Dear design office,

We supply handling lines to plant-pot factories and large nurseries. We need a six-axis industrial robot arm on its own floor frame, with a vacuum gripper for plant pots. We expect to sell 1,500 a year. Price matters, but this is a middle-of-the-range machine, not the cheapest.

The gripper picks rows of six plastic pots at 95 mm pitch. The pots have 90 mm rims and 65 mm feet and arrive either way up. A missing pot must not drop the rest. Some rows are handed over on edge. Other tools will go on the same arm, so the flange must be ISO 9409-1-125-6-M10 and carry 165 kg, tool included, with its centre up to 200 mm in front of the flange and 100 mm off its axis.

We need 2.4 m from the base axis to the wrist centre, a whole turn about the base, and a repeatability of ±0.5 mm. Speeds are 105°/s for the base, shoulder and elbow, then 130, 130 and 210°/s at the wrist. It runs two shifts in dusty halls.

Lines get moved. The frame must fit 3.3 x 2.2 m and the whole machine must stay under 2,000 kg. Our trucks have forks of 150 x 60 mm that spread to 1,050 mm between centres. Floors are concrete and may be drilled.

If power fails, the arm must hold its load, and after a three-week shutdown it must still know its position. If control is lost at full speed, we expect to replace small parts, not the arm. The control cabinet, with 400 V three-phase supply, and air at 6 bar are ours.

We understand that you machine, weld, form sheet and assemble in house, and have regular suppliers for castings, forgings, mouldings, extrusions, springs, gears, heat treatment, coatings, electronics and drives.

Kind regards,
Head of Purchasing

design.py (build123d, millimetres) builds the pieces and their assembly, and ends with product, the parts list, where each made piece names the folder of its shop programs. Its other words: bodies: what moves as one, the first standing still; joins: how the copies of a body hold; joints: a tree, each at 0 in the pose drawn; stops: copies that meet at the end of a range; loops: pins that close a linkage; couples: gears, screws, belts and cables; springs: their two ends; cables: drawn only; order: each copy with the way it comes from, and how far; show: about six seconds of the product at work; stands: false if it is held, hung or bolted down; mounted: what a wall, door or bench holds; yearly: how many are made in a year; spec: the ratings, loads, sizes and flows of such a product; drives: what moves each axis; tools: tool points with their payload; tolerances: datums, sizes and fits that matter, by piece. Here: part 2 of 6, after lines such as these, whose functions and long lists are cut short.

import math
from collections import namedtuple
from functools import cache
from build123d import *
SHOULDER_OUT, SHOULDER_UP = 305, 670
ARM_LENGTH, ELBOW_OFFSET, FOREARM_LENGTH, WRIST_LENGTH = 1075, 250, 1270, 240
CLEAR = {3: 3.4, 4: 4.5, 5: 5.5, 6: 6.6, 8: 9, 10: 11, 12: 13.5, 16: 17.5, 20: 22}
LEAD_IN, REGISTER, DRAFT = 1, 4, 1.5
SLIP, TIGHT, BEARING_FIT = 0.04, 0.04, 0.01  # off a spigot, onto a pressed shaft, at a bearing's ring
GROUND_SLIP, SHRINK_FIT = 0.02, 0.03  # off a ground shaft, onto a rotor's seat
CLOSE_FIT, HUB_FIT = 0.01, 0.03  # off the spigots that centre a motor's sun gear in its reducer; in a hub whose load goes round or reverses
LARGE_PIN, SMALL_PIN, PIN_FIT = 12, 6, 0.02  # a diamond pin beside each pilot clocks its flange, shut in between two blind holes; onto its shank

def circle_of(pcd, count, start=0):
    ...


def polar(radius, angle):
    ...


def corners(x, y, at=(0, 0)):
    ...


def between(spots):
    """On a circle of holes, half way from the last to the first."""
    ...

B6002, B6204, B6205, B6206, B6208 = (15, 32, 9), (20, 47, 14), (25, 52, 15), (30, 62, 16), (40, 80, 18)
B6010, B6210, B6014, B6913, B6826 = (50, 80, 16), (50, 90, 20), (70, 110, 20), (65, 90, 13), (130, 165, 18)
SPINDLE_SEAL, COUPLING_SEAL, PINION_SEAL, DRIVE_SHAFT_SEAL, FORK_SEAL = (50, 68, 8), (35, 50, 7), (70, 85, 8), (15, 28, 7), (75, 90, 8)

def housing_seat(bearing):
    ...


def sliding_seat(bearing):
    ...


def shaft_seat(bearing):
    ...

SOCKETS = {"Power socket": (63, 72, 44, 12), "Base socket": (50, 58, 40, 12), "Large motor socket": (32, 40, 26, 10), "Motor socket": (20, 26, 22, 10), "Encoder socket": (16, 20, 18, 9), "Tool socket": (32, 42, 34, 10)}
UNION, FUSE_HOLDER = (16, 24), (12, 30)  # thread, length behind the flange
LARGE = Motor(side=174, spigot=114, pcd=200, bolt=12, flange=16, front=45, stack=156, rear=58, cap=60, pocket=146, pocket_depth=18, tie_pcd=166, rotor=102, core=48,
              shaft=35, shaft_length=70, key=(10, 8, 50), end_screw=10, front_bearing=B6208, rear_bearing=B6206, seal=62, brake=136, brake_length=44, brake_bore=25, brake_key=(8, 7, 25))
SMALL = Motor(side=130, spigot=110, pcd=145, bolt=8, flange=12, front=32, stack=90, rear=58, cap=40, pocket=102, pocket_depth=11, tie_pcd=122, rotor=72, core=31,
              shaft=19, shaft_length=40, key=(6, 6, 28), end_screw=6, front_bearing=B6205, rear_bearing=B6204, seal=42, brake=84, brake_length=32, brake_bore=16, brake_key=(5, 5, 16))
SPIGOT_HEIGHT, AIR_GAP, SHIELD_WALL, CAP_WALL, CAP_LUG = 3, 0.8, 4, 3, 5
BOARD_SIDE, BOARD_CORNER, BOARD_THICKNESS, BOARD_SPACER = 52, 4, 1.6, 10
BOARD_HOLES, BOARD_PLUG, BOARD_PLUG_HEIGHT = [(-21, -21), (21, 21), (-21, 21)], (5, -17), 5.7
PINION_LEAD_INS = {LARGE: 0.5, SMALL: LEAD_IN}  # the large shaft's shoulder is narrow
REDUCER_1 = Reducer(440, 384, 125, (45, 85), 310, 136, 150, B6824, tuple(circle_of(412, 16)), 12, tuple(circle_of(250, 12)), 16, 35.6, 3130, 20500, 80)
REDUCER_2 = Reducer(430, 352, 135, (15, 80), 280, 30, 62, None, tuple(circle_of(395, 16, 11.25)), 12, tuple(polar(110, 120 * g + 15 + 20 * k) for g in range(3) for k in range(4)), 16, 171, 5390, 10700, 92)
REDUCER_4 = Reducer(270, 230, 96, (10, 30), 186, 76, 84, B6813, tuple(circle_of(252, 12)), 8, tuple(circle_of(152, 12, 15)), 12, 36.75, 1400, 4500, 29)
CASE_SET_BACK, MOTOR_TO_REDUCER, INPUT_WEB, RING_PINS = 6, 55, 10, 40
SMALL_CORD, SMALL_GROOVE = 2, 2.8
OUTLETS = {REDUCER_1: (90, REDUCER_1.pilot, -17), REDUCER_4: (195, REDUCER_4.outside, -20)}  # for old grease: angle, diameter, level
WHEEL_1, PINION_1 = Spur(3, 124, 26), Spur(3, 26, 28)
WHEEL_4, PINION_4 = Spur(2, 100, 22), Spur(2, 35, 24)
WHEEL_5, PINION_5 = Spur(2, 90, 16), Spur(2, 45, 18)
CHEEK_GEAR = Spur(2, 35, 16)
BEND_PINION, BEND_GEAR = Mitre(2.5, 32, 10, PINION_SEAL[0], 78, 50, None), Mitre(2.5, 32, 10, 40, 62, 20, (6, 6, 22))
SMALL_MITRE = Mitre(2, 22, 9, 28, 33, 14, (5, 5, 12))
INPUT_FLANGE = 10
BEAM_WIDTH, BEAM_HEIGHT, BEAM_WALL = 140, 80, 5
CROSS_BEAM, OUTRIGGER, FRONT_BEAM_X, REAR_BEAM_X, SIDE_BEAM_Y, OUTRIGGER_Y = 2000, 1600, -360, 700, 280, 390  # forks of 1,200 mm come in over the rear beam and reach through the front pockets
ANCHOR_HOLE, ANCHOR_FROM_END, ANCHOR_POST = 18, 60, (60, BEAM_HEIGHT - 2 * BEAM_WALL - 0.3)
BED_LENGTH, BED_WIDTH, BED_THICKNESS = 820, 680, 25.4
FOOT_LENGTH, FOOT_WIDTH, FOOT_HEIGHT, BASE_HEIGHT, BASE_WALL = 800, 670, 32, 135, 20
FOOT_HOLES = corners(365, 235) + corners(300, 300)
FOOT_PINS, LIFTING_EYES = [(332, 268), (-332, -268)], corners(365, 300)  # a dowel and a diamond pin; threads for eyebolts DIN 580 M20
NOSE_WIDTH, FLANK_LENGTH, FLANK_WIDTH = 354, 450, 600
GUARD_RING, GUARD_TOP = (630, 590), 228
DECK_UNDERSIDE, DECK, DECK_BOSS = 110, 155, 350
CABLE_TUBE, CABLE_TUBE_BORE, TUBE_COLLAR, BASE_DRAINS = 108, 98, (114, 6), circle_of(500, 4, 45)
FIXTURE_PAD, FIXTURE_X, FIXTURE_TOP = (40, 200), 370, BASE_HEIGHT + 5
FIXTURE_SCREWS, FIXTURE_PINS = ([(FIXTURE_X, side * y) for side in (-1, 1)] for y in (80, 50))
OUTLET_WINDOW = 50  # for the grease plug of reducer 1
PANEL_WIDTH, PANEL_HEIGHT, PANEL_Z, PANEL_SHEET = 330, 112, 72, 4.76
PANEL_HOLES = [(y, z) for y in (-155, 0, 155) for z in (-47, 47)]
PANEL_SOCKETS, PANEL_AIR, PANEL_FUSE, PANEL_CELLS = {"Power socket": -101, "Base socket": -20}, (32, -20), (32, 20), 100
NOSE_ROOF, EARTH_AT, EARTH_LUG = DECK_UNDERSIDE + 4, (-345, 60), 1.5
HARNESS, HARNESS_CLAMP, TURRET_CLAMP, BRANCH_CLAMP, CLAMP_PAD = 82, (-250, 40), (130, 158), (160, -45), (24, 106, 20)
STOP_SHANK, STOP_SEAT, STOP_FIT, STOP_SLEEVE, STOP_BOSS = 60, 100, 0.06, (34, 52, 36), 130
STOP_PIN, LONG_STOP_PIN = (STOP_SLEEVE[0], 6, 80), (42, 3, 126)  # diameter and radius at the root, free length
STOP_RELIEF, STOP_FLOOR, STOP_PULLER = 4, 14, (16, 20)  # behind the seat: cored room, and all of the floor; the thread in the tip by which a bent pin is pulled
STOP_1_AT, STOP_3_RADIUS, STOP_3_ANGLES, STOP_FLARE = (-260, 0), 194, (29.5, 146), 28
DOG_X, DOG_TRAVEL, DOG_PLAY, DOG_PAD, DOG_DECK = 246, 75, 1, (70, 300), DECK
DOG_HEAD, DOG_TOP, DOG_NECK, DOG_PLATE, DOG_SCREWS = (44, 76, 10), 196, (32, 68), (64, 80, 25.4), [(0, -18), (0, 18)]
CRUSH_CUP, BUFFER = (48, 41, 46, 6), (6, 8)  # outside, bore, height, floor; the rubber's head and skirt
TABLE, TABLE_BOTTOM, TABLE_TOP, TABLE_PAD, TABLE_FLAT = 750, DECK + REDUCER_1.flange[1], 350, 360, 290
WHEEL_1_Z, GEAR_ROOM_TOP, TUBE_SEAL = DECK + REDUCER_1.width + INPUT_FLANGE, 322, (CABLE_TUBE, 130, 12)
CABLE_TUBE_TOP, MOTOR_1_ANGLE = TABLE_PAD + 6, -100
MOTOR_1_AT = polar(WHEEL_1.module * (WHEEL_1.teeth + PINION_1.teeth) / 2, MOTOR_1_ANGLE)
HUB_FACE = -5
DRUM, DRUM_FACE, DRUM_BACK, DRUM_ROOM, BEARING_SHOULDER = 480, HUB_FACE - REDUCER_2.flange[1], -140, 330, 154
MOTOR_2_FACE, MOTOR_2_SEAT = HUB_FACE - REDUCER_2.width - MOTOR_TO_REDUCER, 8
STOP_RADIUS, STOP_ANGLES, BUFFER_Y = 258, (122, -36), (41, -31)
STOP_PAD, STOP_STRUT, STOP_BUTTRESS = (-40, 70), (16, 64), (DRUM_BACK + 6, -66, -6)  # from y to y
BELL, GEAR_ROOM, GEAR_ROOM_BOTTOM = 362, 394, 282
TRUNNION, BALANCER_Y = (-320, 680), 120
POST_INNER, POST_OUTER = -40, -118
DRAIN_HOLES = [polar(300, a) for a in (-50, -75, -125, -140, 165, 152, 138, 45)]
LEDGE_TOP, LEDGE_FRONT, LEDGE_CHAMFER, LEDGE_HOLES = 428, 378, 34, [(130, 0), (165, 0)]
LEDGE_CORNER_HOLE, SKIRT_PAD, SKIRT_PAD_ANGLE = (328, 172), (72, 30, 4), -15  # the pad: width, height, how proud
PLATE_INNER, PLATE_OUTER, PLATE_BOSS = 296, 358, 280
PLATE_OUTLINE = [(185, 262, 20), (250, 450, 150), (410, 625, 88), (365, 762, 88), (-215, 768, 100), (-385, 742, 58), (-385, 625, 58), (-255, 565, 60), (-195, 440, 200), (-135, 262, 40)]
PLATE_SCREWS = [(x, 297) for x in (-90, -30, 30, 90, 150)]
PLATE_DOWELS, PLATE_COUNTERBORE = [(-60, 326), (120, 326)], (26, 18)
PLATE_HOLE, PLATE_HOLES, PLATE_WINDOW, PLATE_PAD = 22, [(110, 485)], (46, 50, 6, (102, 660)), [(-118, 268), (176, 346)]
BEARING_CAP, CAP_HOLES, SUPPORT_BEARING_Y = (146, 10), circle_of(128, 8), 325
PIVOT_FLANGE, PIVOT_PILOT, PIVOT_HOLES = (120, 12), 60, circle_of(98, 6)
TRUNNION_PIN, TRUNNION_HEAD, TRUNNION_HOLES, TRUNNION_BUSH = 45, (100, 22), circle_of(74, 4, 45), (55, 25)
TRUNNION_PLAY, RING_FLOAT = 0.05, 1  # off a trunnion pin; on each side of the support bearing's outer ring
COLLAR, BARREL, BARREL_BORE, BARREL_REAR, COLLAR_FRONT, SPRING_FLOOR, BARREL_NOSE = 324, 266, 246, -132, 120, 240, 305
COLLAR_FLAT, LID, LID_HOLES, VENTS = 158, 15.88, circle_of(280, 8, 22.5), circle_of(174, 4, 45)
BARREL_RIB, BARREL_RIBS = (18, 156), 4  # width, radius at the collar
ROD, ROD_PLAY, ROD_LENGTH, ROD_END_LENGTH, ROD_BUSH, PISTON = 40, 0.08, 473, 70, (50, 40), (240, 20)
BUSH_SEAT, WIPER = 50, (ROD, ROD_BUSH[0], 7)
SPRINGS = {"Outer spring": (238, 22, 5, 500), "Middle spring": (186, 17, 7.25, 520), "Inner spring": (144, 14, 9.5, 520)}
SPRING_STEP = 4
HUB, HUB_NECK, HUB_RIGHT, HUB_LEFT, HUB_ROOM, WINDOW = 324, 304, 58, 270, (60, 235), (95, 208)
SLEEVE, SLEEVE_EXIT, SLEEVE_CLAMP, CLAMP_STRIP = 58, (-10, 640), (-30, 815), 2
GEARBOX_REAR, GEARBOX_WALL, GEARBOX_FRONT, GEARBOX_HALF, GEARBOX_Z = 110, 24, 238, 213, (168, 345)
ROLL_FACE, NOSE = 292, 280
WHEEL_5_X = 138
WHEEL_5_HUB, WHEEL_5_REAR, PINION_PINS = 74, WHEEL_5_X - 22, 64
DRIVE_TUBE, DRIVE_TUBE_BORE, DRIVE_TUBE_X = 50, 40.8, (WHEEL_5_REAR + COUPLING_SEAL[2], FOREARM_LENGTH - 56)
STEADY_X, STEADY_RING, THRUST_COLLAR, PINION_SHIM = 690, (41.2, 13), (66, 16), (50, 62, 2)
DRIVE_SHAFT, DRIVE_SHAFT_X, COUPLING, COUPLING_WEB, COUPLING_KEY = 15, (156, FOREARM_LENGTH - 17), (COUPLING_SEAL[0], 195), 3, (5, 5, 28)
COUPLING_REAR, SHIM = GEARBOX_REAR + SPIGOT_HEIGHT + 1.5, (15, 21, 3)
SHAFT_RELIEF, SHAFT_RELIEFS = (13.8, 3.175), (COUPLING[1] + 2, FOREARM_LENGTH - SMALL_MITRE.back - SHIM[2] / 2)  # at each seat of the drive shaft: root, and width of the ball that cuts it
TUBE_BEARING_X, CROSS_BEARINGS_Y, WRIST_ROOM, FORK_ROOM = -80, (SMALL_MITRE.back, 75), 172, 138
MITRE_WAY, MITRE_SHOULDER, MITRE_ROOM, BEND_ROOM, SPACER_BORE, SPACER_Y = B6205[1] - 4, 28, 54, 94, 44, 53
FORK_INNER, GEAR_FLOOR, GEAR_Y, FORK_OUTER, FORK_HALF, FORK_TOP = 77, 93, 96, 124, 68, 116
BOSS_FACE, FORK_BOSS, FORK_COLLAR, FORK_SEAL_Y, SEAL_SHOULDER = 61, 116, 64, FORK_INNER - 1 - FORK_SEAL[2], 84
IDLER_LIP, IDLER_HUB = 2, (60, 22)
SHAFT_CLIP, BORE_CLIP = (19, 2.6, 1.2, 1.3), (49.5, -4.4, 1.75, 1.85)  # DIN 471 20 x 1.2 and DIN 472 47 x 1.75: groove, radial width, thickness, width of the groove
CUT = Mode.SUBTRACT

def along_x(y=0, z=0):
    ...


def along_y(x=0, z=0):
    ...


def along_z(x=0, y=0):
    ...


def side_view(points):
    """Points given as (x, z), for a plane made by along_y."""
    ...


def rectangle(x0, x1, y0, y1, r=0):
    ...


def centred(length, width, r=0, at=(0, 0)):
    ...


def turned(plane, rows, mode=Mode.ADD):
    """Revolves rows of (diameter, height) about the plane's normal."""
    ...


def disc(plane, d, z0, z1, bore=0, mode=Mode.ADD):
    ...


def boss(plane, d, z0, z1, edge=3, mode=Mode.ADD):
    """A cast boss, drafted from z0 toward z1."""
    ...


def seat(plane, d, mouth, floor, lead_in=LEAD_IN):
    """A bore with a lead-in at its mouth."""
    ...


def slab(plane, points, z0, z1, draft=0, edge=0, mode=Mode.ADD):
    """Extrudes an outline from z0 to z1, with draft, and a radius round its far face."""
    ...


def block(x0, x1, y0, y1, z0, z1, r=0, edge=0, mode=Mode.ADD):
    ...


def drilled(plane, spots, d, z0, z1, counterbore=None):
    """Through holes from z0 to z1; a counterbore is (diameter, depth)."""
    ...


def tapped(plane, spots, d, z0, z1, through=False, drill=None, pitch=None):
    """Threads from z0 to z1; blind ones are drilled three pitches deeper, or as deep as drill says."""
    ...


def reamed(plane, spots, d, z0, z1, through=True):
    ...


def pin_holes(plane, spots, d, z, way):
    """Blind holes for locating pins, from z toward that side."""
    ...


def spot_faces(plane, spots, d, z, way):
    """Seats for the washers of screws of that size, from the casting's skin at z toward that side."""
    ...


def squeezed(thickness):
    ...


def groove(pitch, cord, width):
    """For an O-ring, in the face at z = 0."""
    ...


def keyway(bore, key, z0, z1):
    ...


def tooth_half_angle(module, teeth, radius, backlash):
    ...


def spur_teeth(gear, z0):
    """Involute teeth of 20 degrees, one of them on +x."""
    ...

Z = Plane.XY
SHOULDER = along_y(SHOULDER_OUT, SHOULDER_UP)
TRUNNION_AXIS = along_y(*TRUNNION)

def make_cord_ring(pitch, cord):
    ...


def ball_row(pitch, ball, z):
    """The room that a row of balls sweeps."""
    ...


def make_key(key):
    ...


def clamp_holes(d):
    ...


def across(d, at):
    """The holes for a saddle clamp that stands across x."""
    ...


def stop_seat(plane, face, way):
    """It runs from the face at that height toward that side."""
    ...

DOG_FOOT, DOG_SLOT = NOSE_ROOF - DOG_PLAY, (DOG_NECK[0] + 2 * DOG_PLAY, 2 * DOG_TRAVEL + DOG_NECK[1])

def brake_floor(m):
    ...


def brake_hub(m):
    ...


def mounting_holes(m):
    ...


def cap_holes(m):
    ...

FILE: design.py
@cache
def make_brake_disc(m):
    floor = brake_floor(m)
    with BuildPart() as friction:
        disc(Z, m.brake - 24, floor - 10, floor - 4, m.brake_bore)
        disc(Z, m.brake_bore + 14, floor - brake_hub(m), floor, m.brake_bore)
        keyway(m.brake_bore, m.brake_key, floor - brake_hub(m), floor)
    return friction.part


@cache
def make_board_spacer():
    with BuildPart() as spacer:
        slab(Z, circle_of(6.3, 6), 0, BOARD_SPACER)
        disc(Z, 3, -5, 0)
        disc(Z, 3, BOARD_SPACER - 6, BOARD_SPACER, mode=CUT)
    return spacer.part


@cache
def make_encoder_board():
    with BuildPart() as board:
        slab(Z, centred(BOARD_SIDE, BOARD_SIDE, BOARD_CORNER), 0, BOARD_THICKNESS)
        drilled(Z, board_holes(), 3.2, 0, BOARD_THICKNESS)
    return board.part


def board_holes():
    return [(x, -y) for x, y in BOARD_HOLES]


def cup(d, height, edge, lugs, lug_hole):
    """A moulded cover, open at z = 0, with screw lugs."""
    taper = 2 * height * math.tan(math.radians(2))
    for x, y in lugs:
        reach = math.hypot(x, y)
        slab(Z.rotated((0, 0, math.degrees(math.atan2(y, x)))), [(d / 2 - 6, -9), (reach + 6, -6, 5), (reach + 6, 6, 5), (d / 2 - 6, 9)], 0, CAP_LUG, draft=2)
    turned(Z, [(0, 0), (d, 0), (d - taper, height, edge), (0, height)])
    turned(Z, [(0, 0), (d - 2 * CAP_WALL, 0), (d - 2 * CAP_WALL - taper, height - CAP_WALL, edge - CAP_WALL), (0, height - CAP_WALL)], CUT)
    drilled(Z, lugs, lug_hole, CAP_LUG, 0)


def cup_core(d, height, edge):
    """What a cup's core fills, out to the middle of its wall."""
    with BuildPart() as core:
        turned(Z, [(0, 0), (d - CAP_WALL, 0), (d - CAP_WALL - 2 * height * math.tan(math.radians(2)), height - CAP_WALL / 2, edge - CAP_WALL / 2), (0, height - CAP_WALL / 2)])
    return core.part


def cap_diameter(m):
    return m.tie_pcd - 14


@cache
def make_encoder_cap(m):
    with BuildPart() as cap:
        cup(cap_diameter(m), m.cap, m.cap / 4, [(x, -y) for x, y in cap_holes(m)], CLEAR[4])
        drilled(Z, [(0, 0)], SOCKETS["Encoder socket"][0], m.cap, m.cap - CAP_WALL)
    return cap.part


def reducer_levels(r):
    """Depths under the output face: output flange, each disc, hold flange."""
    flange, thick = round(0.32 * r.width), round(0.16 * r.width)
    return flange, flange + thick, flange + 2 * thick, round(0.85 * r.width)


def reducer_bore(r):
    return r.face + round(min(0.4 * (r.pilot - r.face), 0.2 * r.width))


def crank_circle(r):
    return (max(r.bore, r.sun) + reducer_bore(r)) / 2


def crank_size(r):
    return round(0.16 * (r.face - r.bore))


def main_bearing_rows(r, play=0):
    flange, _, discs, hold = reducer_levels(r)
    ball = min(0.35 * (r.pilot - r.face), 0.15 * r.width + 1, flange - 9)
    return [ball_row((r.face + reducer_bore(r)) / 2, ball + play, z) for z in (-flange + 0.075 * r.width + 1, -(discs + hold) / 2)]


def o_ring_level(r):
    return -r.flange[1] - 4.5


def face_ring(r):
    return r.bore + 28


def pin_size(r):
    return LARGE_PIN if r.case_bolt > 8 else SMALL_PIN


def input_bearing_levels(r):
    """In the hold flange and in the output flange. Reducer 1's second one sits in the turret."""
    flange, _, _, hold = reducer_levels(r)
    return [] if not r.input_bearing else [3 - hold] if r is REDUCER_1 else [3 - hold, -flange]


def outlet(r):
    """The seat of the grease plug. Its passage starts behind the output seal, so that new grease comes through the whole reducer."""
    angle, d, level = OUTLETS[r]
    return Plane((*polar(d / 2 - 3.5, angle), level), x_dir=(0, 0, 1), z_dir=(*polar(1, angle), 0))


def make_reducer_case(r):
    flange, _, discs, hold = reducer_levels(r)
    pilot = r.pilot - (SLIP if r.input_bearing else CLOSE_FIT)
    with BuildPart() as case:
        turned(Z, [(reducer_bore(r), -hold), (pilot, -hold, -1), (pilot, -r.flange[1]), (r.outside, -r.flange[1], -1), (r.outside, -r.flange[0], 8 if r is REDUCER_2 else -2), (r.pilot, -r.flange[0]),
                   (r.pilot, -CASE_SET_BACK, -1), (reducer_bore(r), -CASE_SET_BACK)])
        disc(Z, r.pilot + 1, o_ring_level(r) - SMALL_GROOVE / 2, o_ring_level(r) + SMALL_GROOVE / 2, r.pilot - 2 * squeezed(SMALL_CORD), CUT)
        add([Solid.make_cylinder(r.pilot / 90, discs - flange - 2, Plane((x, y, 1 - discs))) for x, y in circle_of(reducer_bore(r), RING_PINS)])
        for row in main_bearing_rows(r, 0.1):
            turned(Z, row, CUT)
        if r is REDUCER_2:
            tapped(Z, r.case_holes, r.case_bolt, -r.flange[1], -r.flange[1] + 25)
        else:
            drilled(Z, r.case_holes, CLEAR[r.case_bolt], -r.flange[0], -r.flange[1])
        pin_holes(Z, [between(r.case_holes)], pin_size(r), -r.flange[1], 1)
        if r in OUTLETS:
            mouth, room = outlet(r).from_local_coords((0, 0, -8)), Vector(*polar(reducer_bore(r) / 2 - 1, OUTLETS[r][0]), -CASE_SET_BACK - 0.05 * r.width - 2.5)
            turned(outlet(r), [(0, 4), (15, 4), (15, 0), (10, 0), (10, -10), (0, -10)], CUT)
            disc(Plane(mouth, z_dir=room - mouth), 4, 0, (room - mouth).length, mode=CUT)
    return case.part


def make_reducer_carrier(r):
    flange, _, discs, hold = reducer_levels(r)
    with BuildPart() as carrier:
        turned(Z, [(r.bore, -flange), (r.face - SLIP, -flange), (r.face - SLIP, 0, -1), (r.bore, 0)])
        disc(Z, r.face, -hold, -discs, r.bore)
        for spot in circle_of(crank_circle(r), 3, 60):
            disc(along_z(*spot), crank_size(r), -discs, -flange)
        drilled(Z, circle_of(crank_circle(r), 3), crank_size(r) - 4, -hold, -discs)
        for row in main_bearing_rows(r, 0.1):
            turned(Z, row, CUT)
        groove(face_ring(r), SMALL_CORD, SMALL_GROOVE)
        tapped(Z, r.output_holes, r.output_bolt, 0, 1 - flange, through=True)  # they end short of the grease
        pin_holes(Z, [between(r.output_holes)], pin_size(r), 0, -1)
        for level in input_bearing_levels(r):
            disc(Z, r.input_bearing[1], level, max(level + r.input_bearing[2], -discs), mode=CUT)
    return carrier.part


@cache
def make_main_bearing(r):
    with BuildPart() as balls:
        turned(Z, main_bearing_rows(r)[0])
    return balls.part


def main_bearing_places(r):
    first, second = main_bearing_rows(r)
    return [Pos(), Pos(0, 0, second[0][1] - first[0][1])]


@cache
def make_cycloid_disc(r):
    flange, first, _, _ = reducer_levels(r)
    crest, lobes = reducer_bore(r) / 2 - r.pilot / 90 - 0.4, RING_PINS - 1
    wave = [Vector(polar(crest - r.pilot / 90 * (k % 2), 180 * k / lobes)) for k in range(2 * lobes)]
    with BuildPart() as lobed:
        slab(Z, Face(Wire([Edge.make_three_point_arc(wave[k - 1], wave[k], wave[k + 1]) for k in range(0, 2 * lobes, 2)])), 0.2 - first, -flange - 0.2)
        drilled(Z, [(0, 0)], r.bore + 14, -flange, -first)
        drilled(Z, circle_of(crank_circle(r), 3), crank_size(r), -flange, -first)
        drilled(Z, circle_of(crank_circle(r), 3, 60), crank_size(r) + 4, -flange, -first)
    return lobed.part


def disc_places(r):
    flange, first, _, _ = reducer_levels(r)
    return [Pos(), Pos(0, 0, flange - first) * Rot(0, 0, 120)]


@cache
def make_crankshaft(r):
    flange, _, discs, hold = reducer_levels(r)
    planet = min(crank_circle(r) - r.sun - 1, reducer_bore(r) - crank_circle(r))
    with BuildPart() as crank:
        turned(Z, [(0, -r.width), (planet, -r.width), (planet, -hold - 1), (crank_size(r) - 4, -hold - 1), (crank_size(r) - 4, -discs), (crank_size(r), -discs), (crank_size(r), -flange), (0, -flange)])
    return crank.part


def crank_places(r):
    return [Pos(x, y) for x, y in circle_of(crank_circle(r), 3)]


def make_o_ring(r):
    return make_cord_ring(r.pilot - squeezed(SMALL_CORD), SMALL_CORD)


def make_face_ring(r):
    return make_cord_ring(face_ring(r), SMALL_CORD)


def make_output_seal(r):
    squeeze = round(0.12 * (reducer_bore(r) - r.face), 1)
    with BuildPart() as seal:
        disc(Z, reducer_bore(r), -CASE_SET_BACK - 0.05 * r.width + 1, -CASE_SET_BACK, r.face - squeeze)
    return seal.part


def sun_gear(r, bore=0):
    """The input's shaft, with a collar between its bearings."""
    hold, levels, (journal, _, width) = reducer_levels(r)[3], input_bearing_levels(r), r.input_bearing
    start, collar = levels[0] + width, journal + 4
    end = [(collar, levels[1]), (journal, levels[1]), (journal, levels[1] + width)] if len(levels) > 1 else [(collar, start + 4)]
    turned(Z, [(bore, -r.width), (r.sun, -r.width), (r.sun, -hold - 1), (journal, -hold - 1), (journal, start), (collar, start), *end, (bore, end[-1][1])])


def make_motor_input(r):
    """It is screwed to the motor's shaft, and goes into the reducer with it; z = 0 is the motor's face."""
    hub, end, teeth_end = LARGE.shaft + 20, LARGE.shaft_length, MOTOR_TO_REDUCER + r.width - reducer_levels(r)[3] - 1
    with BuildPart() as gear:
        turned(Z, [(0, 8), (hub, 8), (hub, MOTOR_TO_REDUCER), (r.sun, MOTOR_TO_REDUCER), (r.sun, teeth_end, -1), (r.bore - 2, teeth_end), (r.bore - 2, end + INPUT_WEB, -1), (0, end + INPUT_WEB)])
        seat(Z, LARGE.shaft, 8, end)
        keyway(LARGE.shaft, LARGE.key, 0, end)
        drilled(Z, [(0, 0)], CLEAR[LARGE.end_screw], end + INPUT_WEB, end)
    return gear.part


def make_hollow_input(r, bore, wheel, wheel_bore, spots, bolt, journal=0):
    face = -r.width - INPUT_FLANGE
    with BuildPart() as gear:
        sun_gear(r, bore)
        disc(Z, r.sun, face, -r.width, bore)
        disc(Z, 2 * math.hypot(*spots[0]) + 2 * bolt + 2, face, -r.width - 1, bore)
        turned(Z, [(bore, face), (wheel_bore - GROUND_SLIP, face), (wheel_bore - GROUND_SLIP, face - wheel.width, -0.5), (bore, face - wheel.width)])
        if journal:
            turned(Z, [(bore, face), (shaft_seat(B6826), face), (shaft_seat(B6826), face - journal, -1), (bore, face - journal)])
        tapped(Z, spots, bolt, face, -r.width - 1, through=True)
    return gear.part


def make_mitre_input(r, mitre, apex):
    toe, back = apex + mitre_toe(mitre) + 1, apex + mitre.back
    with BuildPart() as gear:
        sun_gear(r)
        turned(Z, [(0, toe), (mitre.bore + HUB_FIT, toe, -0.5), (mitre.bore + HUB_FIT, back), (mitre.bore + 6, back), (mitre.bore + 6, -r.width), (0, -r.width)])
        add(Pos(0, 0, apex) * Rot(180, 0, 0) * mitre_key_place(mitre) * make_key(mitre.key), mode=CUT)
    return gear.part


# ---- Gears
def mitre_toe(g):
    """From the cone's apex to the gear's front face."""
    return round((g.module * g.teeth / 2 + 0.9 * g.module) * (1 - g.face / (g.module * g.teeth / math.sqrt(2))))


def mitre_key_place(g):
    return Pos(g.bore / 2 - 0.6 * g.key[1], 0, -(g.back + mitre_toe(g) + 1) / 2)


def mitre_gear(g):
    """Straight teeth on a cone of 45 degrees, its apex at the origin and the hub toward -z."""
    m, radius, slant = g.module, g.module * g.teeth / 2, math.sqrt(0.5)
    inner = 1 - g.face * slant / radius
    flank = [(h * m, (radius / slant + h * m) * math.sin(math.radians(tooth_half_angle(m, g.teeth / slant, radius / slant + h * m, 0.5)))) for h in (-1.6, -0.8, 0, 0.5, 0.95)]
    heel = [Vector(radius + h * slant, s * w, -radius + h * slant) for s, side in ((1, flank), (-1, flank[::-1])) for h, w in side]
    tooth = Solid.make_loft([Wire.make_polygon([p * f for p in heel]) for f in (0.995, inner + 0.005)], True)
    root, level = radius - 1.25 * m * slant, -radius - 1.25 * m * slant
    turned(Z, [(0, -g.back), (g.hub, -g.back, -0.5), (g.hub, level - m * slant), (2 * (root - m * slant), level - m * slant), (2 * root, level), (2 * root * inner, level * inner), (2 * root * inner - 2, -mitre_toe(g) - 1), (0, -mitre_toe(g) - 1)])
    add([Rot(0, 0, 360 * k / g.teeth) * tooth for k in range(g.teeth)])


@cache
def make_mitre_gear(g):
    with BuildPart() as gear:
        mitre_gear(g)
        seat(Z, g.bore, -g.back, 0)
        keyway(g.bore, g.key, -g.back, -mitre_toe(g) - 1)
    return gear.part


PINION_BEARING = -SMALL_MITRE.back - SHIM[2] - B6002[2]


def make_bend_pinion():
    with BuildPart() as gear:
        mitre_gear(BEND_PINION)
        seat(Z, DRIVE_TUBE, -BEND_PINION.back, DRIVE_TUBE_X[1] - FOREARM_LENGTH)
        disc(Z, DRIVE_SHAFT_SEAL[1] - 6, -BEND_PINION.back, 0, mode=CUT)
        seat(Z, DRIVE_SHAFT_SEAL[1], PINION_BEARING, PINION_BEARING - DRIVE_SHAFT_SEAL[2])
        disc(Z, housing_seat(B6002), PINION_BEARING, 0, mode=CUT)
        drilled(along_x(0, -PINION_PINS), [(0, 0)], 6, BEND_PINION.hub / 2, -BEND_PINION.hub / 2)
    return gear.part


def pinion_reach(gear):
    """From the motor's face to the pinion's end."""
    return {PINION_1: TABLE_PAD - WHEEL_1_Z + 1, PINION_4: ROLL_FACE - REDUCER_4.width - INPUT_FLANGE + 1 - GEARBOX_REAR, PINION_5: WHEEL_5_X + WHEEL_5.width + 1 - GEARBOX_REAR}[gear]


def pinion_body(gear, m):
    end, clamp = pinion_reach(gear), m.shaft_length + 1
    turned(Z, [(0, SPIGOT_HEIGHT), (m.shaft + 22, SPIGOT_HEIGHT, -1), (m.shaft + 22, end), (0, end)])
    seat(Z, m.shaft, SPIGOT_HEIGHT, end, PINION_LEAD_INS[m])
    if end > clamp:
        seat(Z, m.shaft + 9, end, clamp)


def gear_blank(gear, z0, bore):
    disc(Z, gear.module * (gear.teeth + 2), z0, z0 + gear.width, bore)


def make_pinion(gear, m, blank=False):
    with BuildPart() as pinion:
        if blank:
            gear_blank(gear, pinion_reach(gear) - gear.width, 0)
        else:
            spur_teeth(gear, pinion_reach(gear) - gear.width)
        pinion_body(gear, m)
        if not blank:
            keyway(m.shaft, m.key, SPIGOT_HEIGHT, m.shaft_length + 1)
    return pinion.part


def make_centre_gear(gear, bore, spots, bolt, blank=False):
    with BuildPart() as wheel:
        gear_blank(gear, 0, 0) if blank else spur_teeth(gear, 0)
        seat(Z, bore, 0, gear.width)
        if not blank:
            drilled(Z, spots, CLEAR[bolt], gear.width, 0)
    return wheel.part


def tube_pin_level():
    return (DRIVE_TUBE_X[0] + WHEEL_5_X) / 2


def make_tube_wheel(blank=False):
    with BuildPart() as wheel:
        gear_blank(WHEEL_5, WHEEL_5_X, 0) if blank else spur_teeth(WHEEL_5, WHEEL_5_X)
        turned(Z, [(0, WHEEL_5_REAR), (WHEEL_5_HUB, WHEEL_5_REAR, -1), (WHEEL_5_HUB, WHEEL_5_X), (0, WHEEL_5_X)])
        for mouth in (WHEEL_5_REAR, WHEEL_5_X + WHEEL_5.width):
            seat(Z, DRIVE_TUBE, mouth, WHEEL_5_X)
        for side in (() if blank else (1, -1)):
            reamed(along_x(0, tube_pin_level()), [(0, 0)], 6, side * WHEEL_5_HUB / 2, side * 24)
    return wheel.part


@cache
def make_cross_shaft(blank=False):
    """Apex of its mitre gear at the origin; the spur gear lies toward -z."""
    g, toe, collar = SMALL_MITRE, -mitre_toe(SMALL_MITRE) - 1, -CROSS_BEARINGS_Y[1] - B6205[2]
    with BuildPart() as shaft:
        gear_blank(CHEEK_GEAR, -GEAR_Y - CHEEK_GEAR.width, 0) if blank else spur_teeth(CHEEK_GEAR, -GEAR_Y - CHEEK_GEAR.width)
        turned(Z, [(0, -GEAR_Y), (B6205[0] + 6, -GEAR_Y), (B6205[0] + 6, collar), (shaft_seat(B6205), collar), (shaft_seat(B6205), -g.back, -1), (g.bore + HUB_FIT, -g.back), (g.bore + HUB_FIT, toe, -0.5), (0, toe)])
        if not blank:
            add(mitre_key_place(g) * make_key(g.key), mode=CUT)
    return shaft.part


@cache
def make_bearing_spacer():
    """Lies between a cross shaft's outer rings; a set screw holds it against the mitre gear's thrust."""
    length = CROSS_BEARINGS_Y[1] - CROSS_BEARINGS_Y[0] - B6205[2]
    with BuildPart() as spacer:
        turned(Z, [(SPACER_BORE, 0), (B6205[1] - SLIP, 0, -0.5), (B6205[1] - SLIP, length, -0.5), (SPACER_BORE, length)])
    return spacer.part


@cache
def make_thrust_collar(blank=False):
    """One at each of the drive tube's bearings. They pass on the wave spring's 900 N, which holds the front bearing on the wrist's shoulder against the mitre gears' 510 N."""
    outside, width = THRUST_COLLAR
    with BuildPart() as collar:
        turned(Z, [(DRIVE_TUBE, 0, -0.5), (outside, 0, -1), (outside, width, -1), (DRIVE_TUBE, width, -0.5)])
        if not blank:
            tapped(along_x(0, width / 2), [(0, 0)], 8, outside / 2, DRIVE_TUBE / 2 - 1, through=True)
    return collar.part


IDLER_CLIPS = IDLER_LIP + B6204[2]


def make_idler(blank=False):
    """Its bearing lies between a lip and a circlip."""
    hub, height = IDLER_HUB
    with BuildPart() as idler:
        gear_blank(CHEEK_GEAR, 0, 0) if blank else spur_teeth(CHEEK_GEAR, 0)
        turned(Z, [(0, 0), (hub, 0), (hub, height, -0.5), (0, height)])
        seat(Z, B6204[1] - HUB_FIT, height, IDLER_LIP)
        disc(Z, B6204[1] - 6, 0, height, mode=CUT)
        if not blank:
            disc(Z, BORE_CLIP[0], IDLER_CLIPS, IDLER_CLIPS + BORE_CLIP[3], mode=CUT)
    return idler.part


def idler_pin_seats():
    """In the fork and in the bearing: diameter, from, to."""
    return (20 + TIGHT, FORK_INNER + 1, GEAR_FLOOR), (shaft_seat(B6204), GEAR_Y + IDLER_LIP, FORK_OUTER - 2)


def make_idler_pin(blank=False):
    (shank, foot, floor), (journal, shoulder, top) = idler_pin_seats()
    with BuildPart() as pin:
        turned(Z, [(0, foot), (shank, foot, -1), (shank, floor), (26, floor), (26, shoulder), (journal, shoulder), (journal, top, -1), (0, top)])
        if not blank:
            disc(Z, 26, GEAR_Y + IDLER_CLIPS, GEAR_Y + IDLER_CLIPS + SHAFT_CLIP[3], SHAFT_CLIP[0], CUT)
    return pin.part


def make_seal_sleeve():
    """A hard track for the fork's seal, and the shoulder of its bearing."""
    bore = shaft_seat(B6913) + SHRINK_FIT
    with BuildPart() as sleeve:
        turned(Z, [(bore, BOSS_FACE, -0.5), (FORK_SEAL[0], BOSS_FACE, -0.5), (FORK_SEAL[0], FORK_INNER, -1), (bore, FORK_INNER, -0.5)])
    return sleeve.part


def make_drive_tube():
    with BuildPart() as tube:
        disc(Z, DRIVE_TUBE - GROUND_SLIP, *DRIVE_TUBE_X, DRIVE_TUBE_BORE)
        for level in (tube_pin_level(), FOREARM_LENGTH - PINION_PINS):
            for side in (1, -1):
                reamed(along_x(0, level), [(0, 0)], 6, side * DRIVE_TUBE / 2, side * 19)
    return tube.part


def coupling_key_place():
    return Pos(SMALL_MITRE.bore / 2 - 0.6 * COUPLING_KEY[1], 0, COUPLING[1] - 2 - COUPLING_KEY[2] / 2)


def make_drive_shaft():
    d, full, (start, end), (rear, front) = SMALL_MITRE.bore + HUB_FIT, DRIVE_SHAFT - GROUND_SLIP, DRIVE_SHAFT_X, SHAFT_RELIEFS
    with BuildPart() as shaft:
        turned(Z, [(0, start), (d, start, -0.4), (d, rear), (full, rear), (full, front), (d, front), (d, end, -0.4), (0, end)])
        with Locations(*((0, 0, level) for level in SHAFT_RELIEFS)):
            Torus(sum(SHAFT_RELIEF) / 2, SHAFT_RELIEF[1] / 2, mode=CUT)
        add([coupling_key_place() * make_key(COUPLING_KEY), Pos(0, 0, FOREARM_LENGTH) * mitre_key_place(SMALL_MITRE) * make_key(SMALL_MITRE.key)], mode=CUT)
    return shaft.part


def make_steady_ring():
    """Holds a sealed bearing in the tube's raw bore, half way along; it keeps the long shaft from whirling."""
    (outside, width), lip = STEADY_RING, (STEADY_RING[1] - B6002[2]) / 2
    with BuildPart() as ring:
        turned(Z, [(B6002[1] - 3, -lip), (outside, -lip, -1.5), (outside, width - lip, -1.5), (B6002[1] - 3, width - lip)])
        disc(Z, B6002[1], 0, B6002[2], mode=CUT)
    return ring.part

def make_coupling(blank=False):
    """A web between its two bores stops the shaft, and keeps the grease out of the drive tube."""
    (outside, front), floor = COUPLING, DRIVE_SHAFT_X[0]
    with BuildPart() as coupling:
        turned(Z, [(0, COUPLING_REAR), (outside, COUPLING_REAR, -1), (outside, front, -1), (0, front)])
        seat(Z, SMALL.shaft, COUPLING_REAR, floor - COUPLING_WEB)
        seat(Z, SMALL_MITRE.bore, front, floor)
        if not blank:
            keyway(SMALL.shaft, SMALL.key, COUPLING_REAR, floor - COUPLING_WEB - 4)
            keyway(SMALL_MITRE.bore, COUPLING_KEY, floor + 4, front)
    return coupling.part


# ---- Floor frame
@cache
def make_beam(length, width=BEAM_WIDTH, height=BEAM_HEIGHT, wall=BEAM_WALL):
    with BuildPart() as beam:
        slab(along_x(), centred(width, height, 2 * wall), -length / 2, length / 2)
        slab(along_x(), centred(width - 2 * wall, height - 2 * wall, wall), -length / 2, length / 2, mode=CUT)
    return beam.part


@cache
def make_cross_beam():
    with BuildPart() as beam:
        add(make_beam(CROSS_BEAM))
        drilled(Z, [(side * (CROSS_BEAM / 2 - ANCHOR_FROM_END), 0) for side in (-1, 1)], ANCHOR_HOLE, BEAM_HEIGHT / 2, -BEAM_HEIGHT / 2)
    return beam.part


@cache
def make_anchor_post():
    """Stands in the beam under each floor anchor, so that the nut can't crush it."""
    with BuildPart() as post:
        disc(Z, ANCHOR_POST[0], 0, ANCHOR_POST[1])
        drilled(Z, [(0, 0)], ANCHOR_HOLE, ANCHOR_POST[1], 0)
    return post.part


def make_bed_plate():
    with BuildPart() as plate:
        slab(Z, centred(BED_LENGTH, BED_WIDTH, 15), 0, BED_THICKNESS)
        tapped(Z, FOOT_HOLES, 20, BED_THICKNESS, 0, through=True)
        pin_holes(Z, FOOT_PINS, LARGE_PIN, BED_THICKNESS, -1)
    return plate.part


# ---- Base
PANEL = Plane((-FOOT_LENGTH / 2, 0, PANEL_Z), x_dir=(0, -1, 0), z_dir=(-1, 0, 0))


@cache
def base_casting():
    half = FOOT_LENGTH / 2
    with BuildPart() as base:
        slab(Z, centred(FOOT_LENGTH, FOOT_WIDTH, 30), 0, FOOT_HEIGHT, draft=DRAFT)
        slab(Z, centred(FOOT_LENGTH - 6, NOSE_WIDTH, 10), FOOT_HEIGHT, BASE_HEIGHT, draft=DRAFT, edge=5)
        slab(Z, centred(FLANK_LENGTH, FLANK_WIDTH, 10), FOOT_HEIGHT, BASE_HEIGHT - 4, draft=DRAFT, edge=5)
        slab(PANEL, centred(PANEL_WIDTH + 6, PANEL_HEIGHT + 6, 8), -20, 0)
        boss(Z, GUARD_RING[0], FOOT_HEIGHT, GUARD_TOP)
        boss(Z, GUARD_RING[1] - 6, GUARD_TOP, BASE_HEIGHT, 6, CUT)
        boss(Z, DECK_BOSS, BASE_HEIGHT, DECK + REGISTER, 2)
        slab(Z, centred(*DOG_PAD, 12, (DOG_X, 0)), BASE_HEIGHT, DOG_DECK, draft=DRAFT)
        slab(Z, centred(*FIXTURE_PAD, 4, (FIXTURE_X, 0)), BASE_HEIGHT, FIXTURE_TOP)
        boss(Z, GUARD_RING[1] - 10, 0, DECK_UNDERSIDE, 12, CUT)
        slab(Z, centred(FOOT_LENGTH - 2 * BASE_WALL, NOSE_WIDTH - 2 * BASE_WALL - 6, 16), 0, NOSE_ROOF, draft=2, edge=8, mode=CUT)
        slab(Z, centred(FLANK_LENGTH - 2 * BASE_WALL - 4, FLANK_WIDTH - 2 * BASE_WALL - 4, 16), 0, DECK_UNDERSIDE - 2, draft=2, edge=8, mode=CUT)
        disc(Z, DECK_BOSS - 30, DECK_UNDERSIDE, DECK_UNDERSIDE + 6)
        slab(PANEL, centred(PANEL_WIDTH - 44, PANEL_HEIGHT - 38, 10), -30, 0, mode=CUT)
        slab(along_x(), rectangle(-24, 24, FOOT_HEIGHT + 4, 85, 6), half - 30, half, mode=CUT)  # sling opening in the nose
        slab(Z, centred(*DOG_SLOT, DOG_SLOT[0] / 2, (DOG_X, 0)), NOSE_ROOF, DOG_DECK, mode=CUT)
        disc(along_y(0, DECK - OUTLETS[REDUCER_1][2]), OUTLET_WINDOW, -FOOT_WIDTH / 2, -DECK_BOSS / 2 - 20, mode=CUT)
        seat(Z, REDUCER_1.face, DECK + REGISTER, DECK)
        seat(Z, CABLE_TUBE, DECK, DECK_UNDERSIDE)
    return base.part


def make_base():
    with BuildPart() as base:
        add(base_casting())
        drilled(Z, FOOT_HOLES, CLEAR[20], FOOT_HEIGHT, 0)
        drilled(Z, REDUCER_1.output_holes, CLEAR[16], DECK, DECK_UNDERSIDE)
        spot_faces(Z, FOOT_HOLES, 20, FOOT_HEIGHT, -1)
        spot_faces(Z, REDUCER_1.output_holes, 16, DECK_UNDERSIDE, 1)
        pin_holes(Z, side_view([between(REDUCER_1.output_holes)]), pin_size(REDUCER_1), DECK, -1)
        pin_holes(Z, FOOT_PINS, LARGE_PIN, 0, 1)
        tapped(Z, LIFTING_EYES, 20, FOOT_HEIGHT, 0, through=True)
        tapped(Z, FIXTURE_SCREWS, 10, FIXTURE_TOP, FIXTURE_TOP - 14)
        pin_holes(Z, FIXTURE_PINS, LARGE_PIN, FIXTURE_TOP, -1)
        drilled(Z, BASE_DRAINS, 9, BASE_HEIGHT, DECK_UNDERSIDE)
        tapped(PANEL, PANEL_HOLES, 6, 0, -11)
        tapped(Z, [EARTH_AT, *across(HARNESS, HARNESS_CLAMP)], 6, NOSE_ROOF, NOSE_ROOF + 12.5)
    return base.part


def make_cable_tube():
    with BuildPart() as tube:
        turned(Z, [(CABLE_TUBE_BORE, DECK_UNDERSIDE, -1), (CABLE_TUBE - 0.08, DECK_UNDERSIDE, -1), (CABLE_TUBE - 0.08, DECK), (TUBE_COLLAR[0], DECK), (TUBE_COLLAR[0], DECK + TUBE_COLLAR[1]),
                   (CABLE_TUBE, DECK + TUBE_COLLAR[1]), (CABLE_TUBE, CABLE_TUBE_TOP, -1), (CABLE_TUBE_BORE, CABLE_TUBE_TOP, -1)])
    return tube.part


def make_connector_plate():
    with BuildPart() as plate:
        slab(Z, centred(PANEL_WIDTH, PANEL_HEIGHT, 6), 0, PANEL_SHEET)
        drilled(Z, PANEL_HOLES, CLEAR[6], PANEL_SHEET, 0)
        for name, x in PANEL_SOCKETS.items():
            drilled(Z, [(x, 0)], SOCKETS[name][0] + PANEL_PLAY, PANEL_SHEET, 0)
        drilled(Z, [PANEL_AIR], UNION[0] + PANEL_PLAY, PANEL_SHEET, 0)
        drilled(Z, [PANEL_FUSE, (PANEL_CELLS, 0)], FUSE_HOLDER[0] + PANEL_PLAY, PANEL_SHEET, 0)
        tapped(Z, battery_screws(), 4, PANEL_SHEET, 0, through=True)
    return plate.part


def battery_screws():
    return [(PANEL_CELLS + x, 0) for x in (-48, 48)]


CELL_PLACES, PANEL_PLAY = corners(18, 18), 0.4
CELL, CELL_ROOM, CELL_BOX = (34, 61), 34.8, (80, 80, 70)  # takes IEC LR20 at its largest, 34.2 x 61.5


def make_battery_box():
    top = CELL_BOX[2] - 3
    with BuildPart() as box:
        slab(Z, centred(108, 20, 4), 0, 5.5)
        slab(Z, centred(*CELL_BOX[:2], 8), 0, top)
        drilled(Z, CELL_PLACES, CELL_ROOM, top, 4)
        for at in CELL_PLACES:
            disc(along_z(*at), 14, 4, top - CELL[1])  # contact spring, as the cell presses it
        drilled(Z, [(0, 0)], 8, 0, 20)
        drilled(Z, [(x - PANEL_CELLS, y) for x, y in battery_screws()], CLEAR[4], 5.5, 0)
        tapped(Z, [(0, 0)], 4, top, top - 11)
    return box.part


def make_battery_lid():
    with BuildPart() as lid:
        slab(Z, centred(CELL_BOX[0] + 4.4, CELL_BOX[1] + 4.4, 10), CELL_BOX[2] - 13, CELL_BOX[2], edge=2)
        slab(Z, centred(CELL_BOX[0] + 0.4, CELL_BOX[1] + 0.4, 8), CELL_BOX[2] - 13, CELL_BOX[2] - 3, mode=CUT)
        drilled(Z, [(0, 0)], CLEAR[4], CELL_BOX[2], CELL_BOX[2] - 3)
    return lid.part


# ---- Turret
def stop_face(angle, y=0):
    """The face that a crush cup stands on. Its buffer's top lies at that angle from upright about axis 2, and looks at the arm."""
    out = Vector(math.sin(math.radians(angle)), 0, math.cos(math.radians(angle)))
    normal = out.cross(Vector(0, 1, 0)) * math.copysign(1, angle)
    return Plane(SHOULDER.origin + out * STOP_RADIUS + Vector(0, y, 0), x_dir=out, z_dir=normal).offset(-CRUSH_CUP[2] - BUFFER[0])


def behind_stop(angle, *points):
    """Corners in the side view, given as how far out from the cup and how far behind its face they lie."""
    return [(p.X, p.Z, 4) for p in (stop_face(angle).from_local_coords((out, 0, -behind)) for out, behind in points)]


GREASE_1, GREASE_2, GREASE_3 = [(-110, 110), (110, 110)], [(0, -112), (0, 112)], [(-108, 0), (0, 108)]  # nipple; outlet, or on axis 1 a vent
POST_WINDOW, PEDESTAL_WINDOW, SCREW_ROOM = ((-255, 480), 90), ((160, 400), 64), 200
POST_CLAMPS, PEDESTAL_CLAMPS = [(-325, 385), (-190, 385), (-345, 580), (-255, 580)], [(84, 380), (84, 490), (212, 375)]  # hold it on the machine
STOP_1_FACE = DOG_TOP - STOP_SLEEVE[2] + LONG_STOP_PIN[2]
STOP_1_TOP, CLAMP_LEVEL = STOP_1_FACE + STOP_SEAT + STOP_FLOOR, TABLE_TOP + CLAMP_PAD[2]
LEDGE = Plane((LEDGE_FRONT - LEDGE_CHAMFER / 2, 0, LEDGE_TOP - LEDGE_CHAMFER / 2), x_dir=(0, 1, 0), z_dir=(1, 0, 1))
SKIRT = Plane((*polar(TABLE / 2 + SKIRT_PAD[2], SKIRT_PAD_ANGLE), TABLE_BOTTOM + 6 + SKIRT_PAD[1] / 2), x_dir=(*polar(1, SKIRT_PAD_ANGLE + 90), 0), z_dir=(*polar(1, SKIRT_PAD_ANGLE), 0))


def turret_casting():
    motor, (front, rear) = along_z(*MOTOR_1_AT), STOP_ANGLES
    with BuildPart() as turret:
        turned(Z, [(0, TABLE_BOTTOM), (TABLE, TABLE_BOTTOM, 4), (TABLE - 6, TABLE_TOP, 14), (0, TABLE_TOP)])
        block(-TABLE, TABLE, TABLE_FLAT, TABLE, 0, TABLE_PAD, mode=CUT)
        slab(along_y(), side_view([(225, TABLE_BOTTOM + 8), (LEDGE_FRONT, TABLE_BOTTOM + 8), (LEDGE_FRONT, LEDGE_TOP, -LEDGE_CHAMFER), (225, LEDGE_TOP, 10)]), -60, 192)  # front block
        slab(SKIRT, centred(*SKIRT_PAD[:2], 5), -14, 0)
        slab(Z, centred(LARGE.side + 6, LARGE.side + 6, 14, MOTOR_1_AT), TABLE_TOP - 5, TABLE_PAD)
        boss(Z, 190, TABLE_TOP - 5, TABLE_PAD)
        # drum of axis 2 on its pedestal
        slab(along_y(), side_view([(62, TABLE_TOP - 20), (345, TABLE_TOP - 20), (440, 480), (SHOULDER_OUT, SHOULDER_UP), (72, 640)]), DRUM_BACK + 3, DRUM_FACE - 4)
        for x in (110, 240):
            slab(along_x(), [(DRUM_BACK + 10, TABLE_TOP - 10), (-260, TABLE_TOP - 10), (-260, TABLE_TOP + 8), (DRUM_BACK + 10, 452)], x - 11, x + 11)
        turned(SHOULDER, [(0, DRUM_FACE), (DRUM, DRUM_FACE, 5), (DRUM, DRUM_BACK, 10), (BELL, DRUM_BACK, 2), (BELL - 6, DRUM_BACK - 30, 20), (268, MOTOR_2_FACE, 4), (0, MOTOR_2_FACE)])
        # pad and strut for the front buffer; buttress for the rear one
        slab(along_y(), side_view(behind_stop(front, (-32, 0), (30, 0), (30, 24), (-32, 36))), *STOP_PAD)
        slab(along_y(), side_view([(370, 250), (384, 250), *behind_stop(front, (28, 8), (-30, 8)), (340, 400)]), *STOP_STRUT)
        slab(along_y(), side_view(behind_stop(rear, (-60, -130), (-26, -110), (34, -6), (34, 56), (-190, 184), (-200, 150))), *STOP_BUTTRESS[:2])
        slab(along_y(), side_view(behind_stop(rear, (-60, 0), (32, 0), (32, 54), (-110, 134), (-130, 110))), STOP_BUTTRESS[1] - 4, STOP_BUTTRESS[2])
        disc(SHOULDER, REDUCER_2.outside + 26, DRUM_FACE, STOP_PAD[1], mode=CUT)
        # pads for the harness
        for size, at in ((CLAMP_PAD[:2], TURRET_CLAMP), (CLAMP_PAD[1::-1], BRANCH_CLAMP)):
            slab(Z, centred(*size, 6, at), TABLE_TOP - 5, CLAMP_LEVEL)
        # post for the balancer
        slab(along_y(), side_view([(-140, TABLE_TOP - 20), (-262, 745, 58), (-380, 745, 58), (-380, 600, 60), (-345, TABLE_TOP - 20)]), POST_OUTER + 19, POST_INNER - 19)
        turned(TRUNNION_AXIS, [(0, POST_OUTER), (108, POST_OUTER), (108, POST_INNER), (0, POST_INNER)])
        disc(along_y(*POST_WINDOW[0]), POST_WINDOW[1], POST_OUTER, POST_INNER, mode=CUT)
        disc(along_y(*PEDESTAL_WINDOW[0]), PEDESTAL_WINDOW[1], DRUM_BACK, DRUM_FACE, mode=CUT)  # way for the cables of motors 1 and 2
        # rooms
        turned(Z, [(450, TABLE_BOTTOM), (TABLE - 44, TABLE_BOTTOM), (TABLE - 50, TABLE_TOP - 22, 10), (456, TABLE_TOP - 22, 10)], CUT)
        for y0, y1 in ((-40, STOP_STRUT[0] + 8), (STOP_STRUT[1] - 8, 172)):  # a rib between them backs the strut
            block(250, 345, y0, y1, TABLE_TOP - 40, 405, 12, 10, CUT)
        block(220, 360, STOP_STRUT[0] + 8, STOP_STRUT[1] - 8, TABLE_BOTTOM + 10, TABLE_TOP - 10)
        slab(Z, rectangle(-215, 215, 246, TABLE_FLAT), TABLE_BOTTOM + 4, TABLE_TOP - 16)
        slab(Z, centred(LARGE.side + 6, LARGE.side + 6, 14, MOTOR_1_AT), TABLE_BOTTOM + 16, TABLE_TOP - 10)
        slab(Z, centred(STOP_BOSS + 10, STOP_BOSS - 10, 0, (STOP_1_AT[0] - 26, 0)), TABLE_TOP - 10, STOP_1_FACE)  # ties the stop pin to ring and skirt
        boss(along_z(*STOP_1_AT), STOP_BOSS - 34, TABLE_TOP - 5, STOP_1_TOP, 8)
        stop_seat(along_z(*STOP_1_AT), STOP_1_FACE, 1)
        seat(Z, REDUCER_1.pilot, TABLE_BOTTOM, GEAR_ROOM_BOTTOM)
        disc(Z, GEAR_ROOM, GEAR_ROOM_BOTTOM, GEAR_ROOM_TOP, mode=CUT)
        disc(Z, SCREW_ROOM, GEAR_ROOM_TOP, GEAR_ROOM_TOP + 3, mode=CUT)
        seat(Z, housing_seat(B6826), GEAR_ROOM_TOP + 3, GEAR_ROOM_TOP + 3 + B6826[2])
        disc(Z, BEARING_SHOULDER, GEAR_ROOM_TOP, GEAR_ROOM_TOP + 5 + B6826[2], mode=CUT)
        seat(Z, TUBE_SEAL[1], TABLE_PAD, GEAR_ROOM_TOP)
        seat(motor, LARGE.spigot, TABLE_PAD, TABLE_PAD - 8)
        disc(motor, LARGE.spigot - 10, TABLE_BOTTOM + 40, TABLE_PAD, mode=CUT)
        disc(motor, 36, TABLE_BOTTOM + 29, TABLE_PAD, mode=CUT)  # for the pinion's screw
        seat(SHOULDER, REDUCER_2.pilot, DRUM_FACE, HUB_FACE - reducer_levels(REDUCER_2)[3] - 2)
        turned(SHOULDER, [(0, DRUM_FACE), (DRUM_ROOM, DRUM_FACE), (DRUM_ROOM, DRUM_BACK - 8, 6), (0, DRUM_BACK - 8)], CUT)
        seat(SHOULDER, LARGE.spigot, MOTOR_2_FACE, DRUM_BACK)
        disc(SHOULDER, LARGE.spigot + 10, MOTOR_2_FACE + MOTOR_2_SEAT, DRUM_BACK, mode=CUT)
        seat(TRUNNION_AXIS, TRUNNION_PIN, POST_OUTER, POST_INNER)
    return turret.part


def make_turret():
    with BuildPart() as turret:
        add(turret_casting())
        drilled(Z, DRAIN_HOLES, 9, TABLE_TOP, TABLE_TOP - 22)
        drilled(Z, [STOP_1_AT], 9, STOP_1_TOP, STOP_1_TOP - STOP_FLOOR + STOP_RELIEF)  # lets the air out
        drilled(along_y(), side_view(POST_CLAMPS), 9, POST_INNER - 19, POST_OUTER + 19)
        drilled(along_y(), side_view(PEDESTAL_CLAMPS), 9, DRUM_FACE - 4, DRUM_BACK + 3)
        tapped(Z, REDUCER_1.case_holes, 12, TABLE_BOTTOM, TABLE_BOTTOM + 24)
        pin_holes(Z, side_view([between(REDUCER_1.case_holes)]), pin_size(REDUCER_1), TABLE_BOTTOM, 1)
        tapped(along_z(*MOTOR_1_AT), mounting_holes(LARGE), 12, TABLE_PAD, TABLE_PAD - 23)
        tapped(Z, GREASE_1, 10, TABLE_TOP, TABLE_TOP - 10, drill=30, pitch=1)
        tapped(Z, across(SLEEVE, TURRET_CLAMP) + [(BRANCH_CLAMP[0] + x, BRANCH_CLAMP[1]) for x, _ in clamp_holes(SLEEVE)], 6, CLAMP_LEVEL, CLAMP_LEVEL - 14)
        drilled(SHOULDER, REDUCER_2.case_holes, CLEAR[12], DRUM_FACE, DRUM_BACK)
        spot_faces(SHOULDER, REDUCER_2.case_holes, 12, DRUM_BACK, 1)
        pin_holes(SHOULDER, [between(REDUCER_2.case_holes)], pin_size(REDUCER_2), DRUM_FACE, -1)
        tapped(SHOULDER, mounting_holes(LARGE), 12, MOTOR_2_FACE, MOTOR_2_FACE + 23)
        tapped(SHOULDER, GREASE_2, 10, MOTOR_2_FACE, MOTOR_2_FACE + 10, drill=49, pitch=1)
        tapped(TRUNNION_AXIS, TRUNNION_HOLES, 8, POST_OUTER, POST_OUTER + 17)
        tapped(along_y(), side_view(PLATE_SCREWS), 16, TABLE_FLAT, TABLE_FLAT - 30)
        reamed(along_y(), side_view(PLATE_DOWELS), 12, TABLE_FLAT, TABLE_FLAT - 20, through=False)
        tapped(LEDGE, LEDGE_HOLES, 6, 0, -10)
        tapped(Z, [LEDGE_CORNER_HOLE], 8, LEDGE_TOP, LEDGE_TOP - 12)
        tapped(SKIRT, [(0, 0)], 8, 0, -12)
        for angle, y in zip(STOP_ANGLES, BUFFER_Y):
            tapped(stop_face(angle, y), [(0, 0)], 8, 0, -19)
    return turret.part


@cache
def side_plate_casting():
    pocket = [(150, 365, 20), (195, 480, 60), (195, 738, 20), (-210, 742, 20), (-235, 600, 30), (-170, 450, 100), (-140, 365, 20)]
    with BuildPart() as plate:
        slab(along_y(), side_view(PLATE_OUTLINE), PLATE_INNER, PLATE_OUTER, draft=DRAFT, edge=9)
        slab(along_y(), side_view(pocket), PLATE_INNER, PLATE_OUTER - 18, draft=3, edge=8, mode=CUT)
        slab(along_y(), side_view(centred(*PLATE_WINDOW)), PLATE_INNER, PLATE_OUTER, mode=CUT)
        slab(along_y(), side_view(rectangle(PLATE_PAD[0][0], PLATE_PAD[1][0], PLATE_PAD[0][1], PLATE_PAD[1][1], 10)), PLATE_INNER, TABLE_FLAT, draft=3)
        boss(TRUNNION_AXIS, 96, PLATE_INNER, PLATE_BOSS, 2)
        seat(SHOULDER, sliding_seat(B6014), PLATE_OUTER, SUPPORT_BEARING_Y - RING_FLOAT)
        disc(SHOULDER, B6014[1] - 8, PLATE_INNER, PLATE_OUTER, mode=CUT)
        seat(TRUNNION_AXIS, TRUNNION_PIN, PLATE_OUTER, PLATE_BOSS)
    return plate.part


def make_side_plate():
    with BuildPart() as plate:
        add(side_plate_casting())
        drilled(along_y(), side_view(PLATE_HOLES), PLATE_HOLE, PLATE_OUTER, PLATE_OUTER - 18)
        drilled(along_y(), side_view(PLATE_SCREWS), CLEAR[16], PLATE_OUTER, TABLE_FLAT, PLATE_COUNTERBORE)
        reamed(along_y(), side_view(PLATE_DOWELS), 12, PLATE_OUTER, TABLE_FLAT)
        tapped(SHOULDER, CAP_HOLES, 6, PLATE_OUTER, PLATE_OUTER - 13)
        tapped(TRUNNION_AXIS, TRUNNION_HOLES, 8, PLATE_OUTER, PLATE_OUTER - 17)
    return plate.part


def make_bearing_cap():
    ring = SUPPORT_BEARING_Y + B6014[2] - PLATE_OUTER + RING_FLOAT
    with BuildPart() as cap:
        turned(Z, [(B6014[1] - 12, ring), (B6014[1] - 0.1, ring, -1), (B6014[1] - 0.1, 0), (BEARING_CAP[0], 0), (BEARING_CAP[0], BEARING_CAP[1], 2), (0, BEARING_CAP[1]), (0, 0), (B6014[1] - 12, 0)])
        drilled(Z, CAP_HOLES, CLEAR[6], BEARING_CAP[1], 0)
    return cap.part


def make_pivot():
    top = HUB_LEFT + PIVOT_FLANGE[1]
    with BuildPart() as pivot:
        turned(Z, [(0, HUB_LEFT - 10), (PIVOT_PILOT - SLIP, HUB_LEFT - 10, -1), (PIVOT_PILOT - SLIP, HUB_LEFT), (PIVOT_FLANGE[0], HUB_LEFT, -0.5), (PIVOT_FLANGE[0], top, -0.5), (B6014[0] + 8, top),
                   (B6014[0] + 8, SUPPORT_BEARING_Y), (shaft_seat(B6014), SUPPORT_BEARING_Y), (shaft_seat(B6014), SUPPORT_BEARING_Y + B6014[2] + 2, -1), (0, SUPPORT_BEARING_Y + B6014[2] + 2)])
        drilled(Z, PIVOT_HOLES, CLEAR[10], HUB_LEFT, top)
    return pivot.part


TRUNNION_TIP = BALANCER_Y + COLLAR_FLAT - TRUNNION_BUSH[1] + 1 - PLATE_OUTER


@cache
def make_trunnion_pin(blank=False):
    """Grease goes through it to the floor of the bush, and out along the bush's grooves."""
    journal, middle = TRUNNION_PIN - TRUNNION_PLAY, (TRUNNION_TIP + TRUNNION_HEAD[1]) / 2
    with BuildPart() as pin:
        turned(Z, [(0, TRUNNION_TIP), (journal, TRUNNION_TIP, -1), (journal, 0), (TRUNNION_HEAD[0], 0, -0.5), (*TRUNNION_HEAD, 5), (0, TRUNNION_HEAD[1])])
        if not blank:
            drilled(Z, TRUNNION_HOLES, CLEAR[8], TRUNNION_HEAD[1], 0, (15, 10))
            tapped(Z, [(0, 0)], 10, TRUNNION_HEAD[1], TRUNNION_HEAD[1] - 10, drill=TRUNNION_HEAD[1] - middle + 1, pitch=1)
            drilled(Z, [(0, 0)], 9, TRUNNION_TIP, middle)
    return pin.part


# ---- Balancer
@cache
def balancer_casting():
    with BuildPart() as case:
        turned(along_x(), [(0, BARREL_REAR), (COLLAR + 6, BARREL_REAR, 6), (COLLAR - 6, COLLAR_FRONT, 10), (BARREL + 10, COLLAR_FRONT, 5), (BARREL, SPRING_FLOOR + 12, 20), (118, BARREL_NOSE - 32, 10), (112, BARREL_NOSE, 3), (0, BARREL_NOSE)])
        for k in range(BARREL_RIBS):
            rib = [(COLLAR_FRONT - 10, BARREL_BORE / 2), (COLLAR_FRONT - 10, BARREL_RIB[1]), (SPRING_FLOOR - 10, BARREL / 2 + 4, 4), (SPRING_FLOOR - 4, BARREL_BORE / 2)]
            slab(Z.rotated((360 * (k + 0.5) / BARREL_RIBS, 0, 0)), rib, -BARREL_RIB[0] / 2, BARREL_RIB[0] / 2)
        for side in (1, -1):
            block(BARREL_REAR - 1, COLLAR_FRONT + 1, *sorted((side * COLLAR_FLAT, side * COLLAR)), -COLLAR, COLLAR, mode=CUT)
            seat(along_y(), TRUNNION_BUSH[0], side * COLLAR_FLAT, side * (COLLAR_FLAT - TRUNNION_BUSH[1]))
        turned(along_x(), [(0, BARREL_REAR), (BARREL_BORE, BARREL_REAR), (BARREL_BORE, SPRING_FLOOR, 4), (0, SPRING_FLOOR)], CUT)
        for k, (outside, *_) in list(enumerate(SPRINGS.values()))[1:]:
            disc(along_x(), outside + 3, SPRING_FLOOR, SPRING_FLOOR + k * SPRING_STEP, mode=CUT)
        seat(along_x(), ROD_BUSH[0], BARREL_NOSE, BARREL_NOSE - BUSH_SEAT)
        disc(along_x(), ROD + 4, SPRING_FLOOR, BARREL_NOSE, mode=CUT)
    return case.part
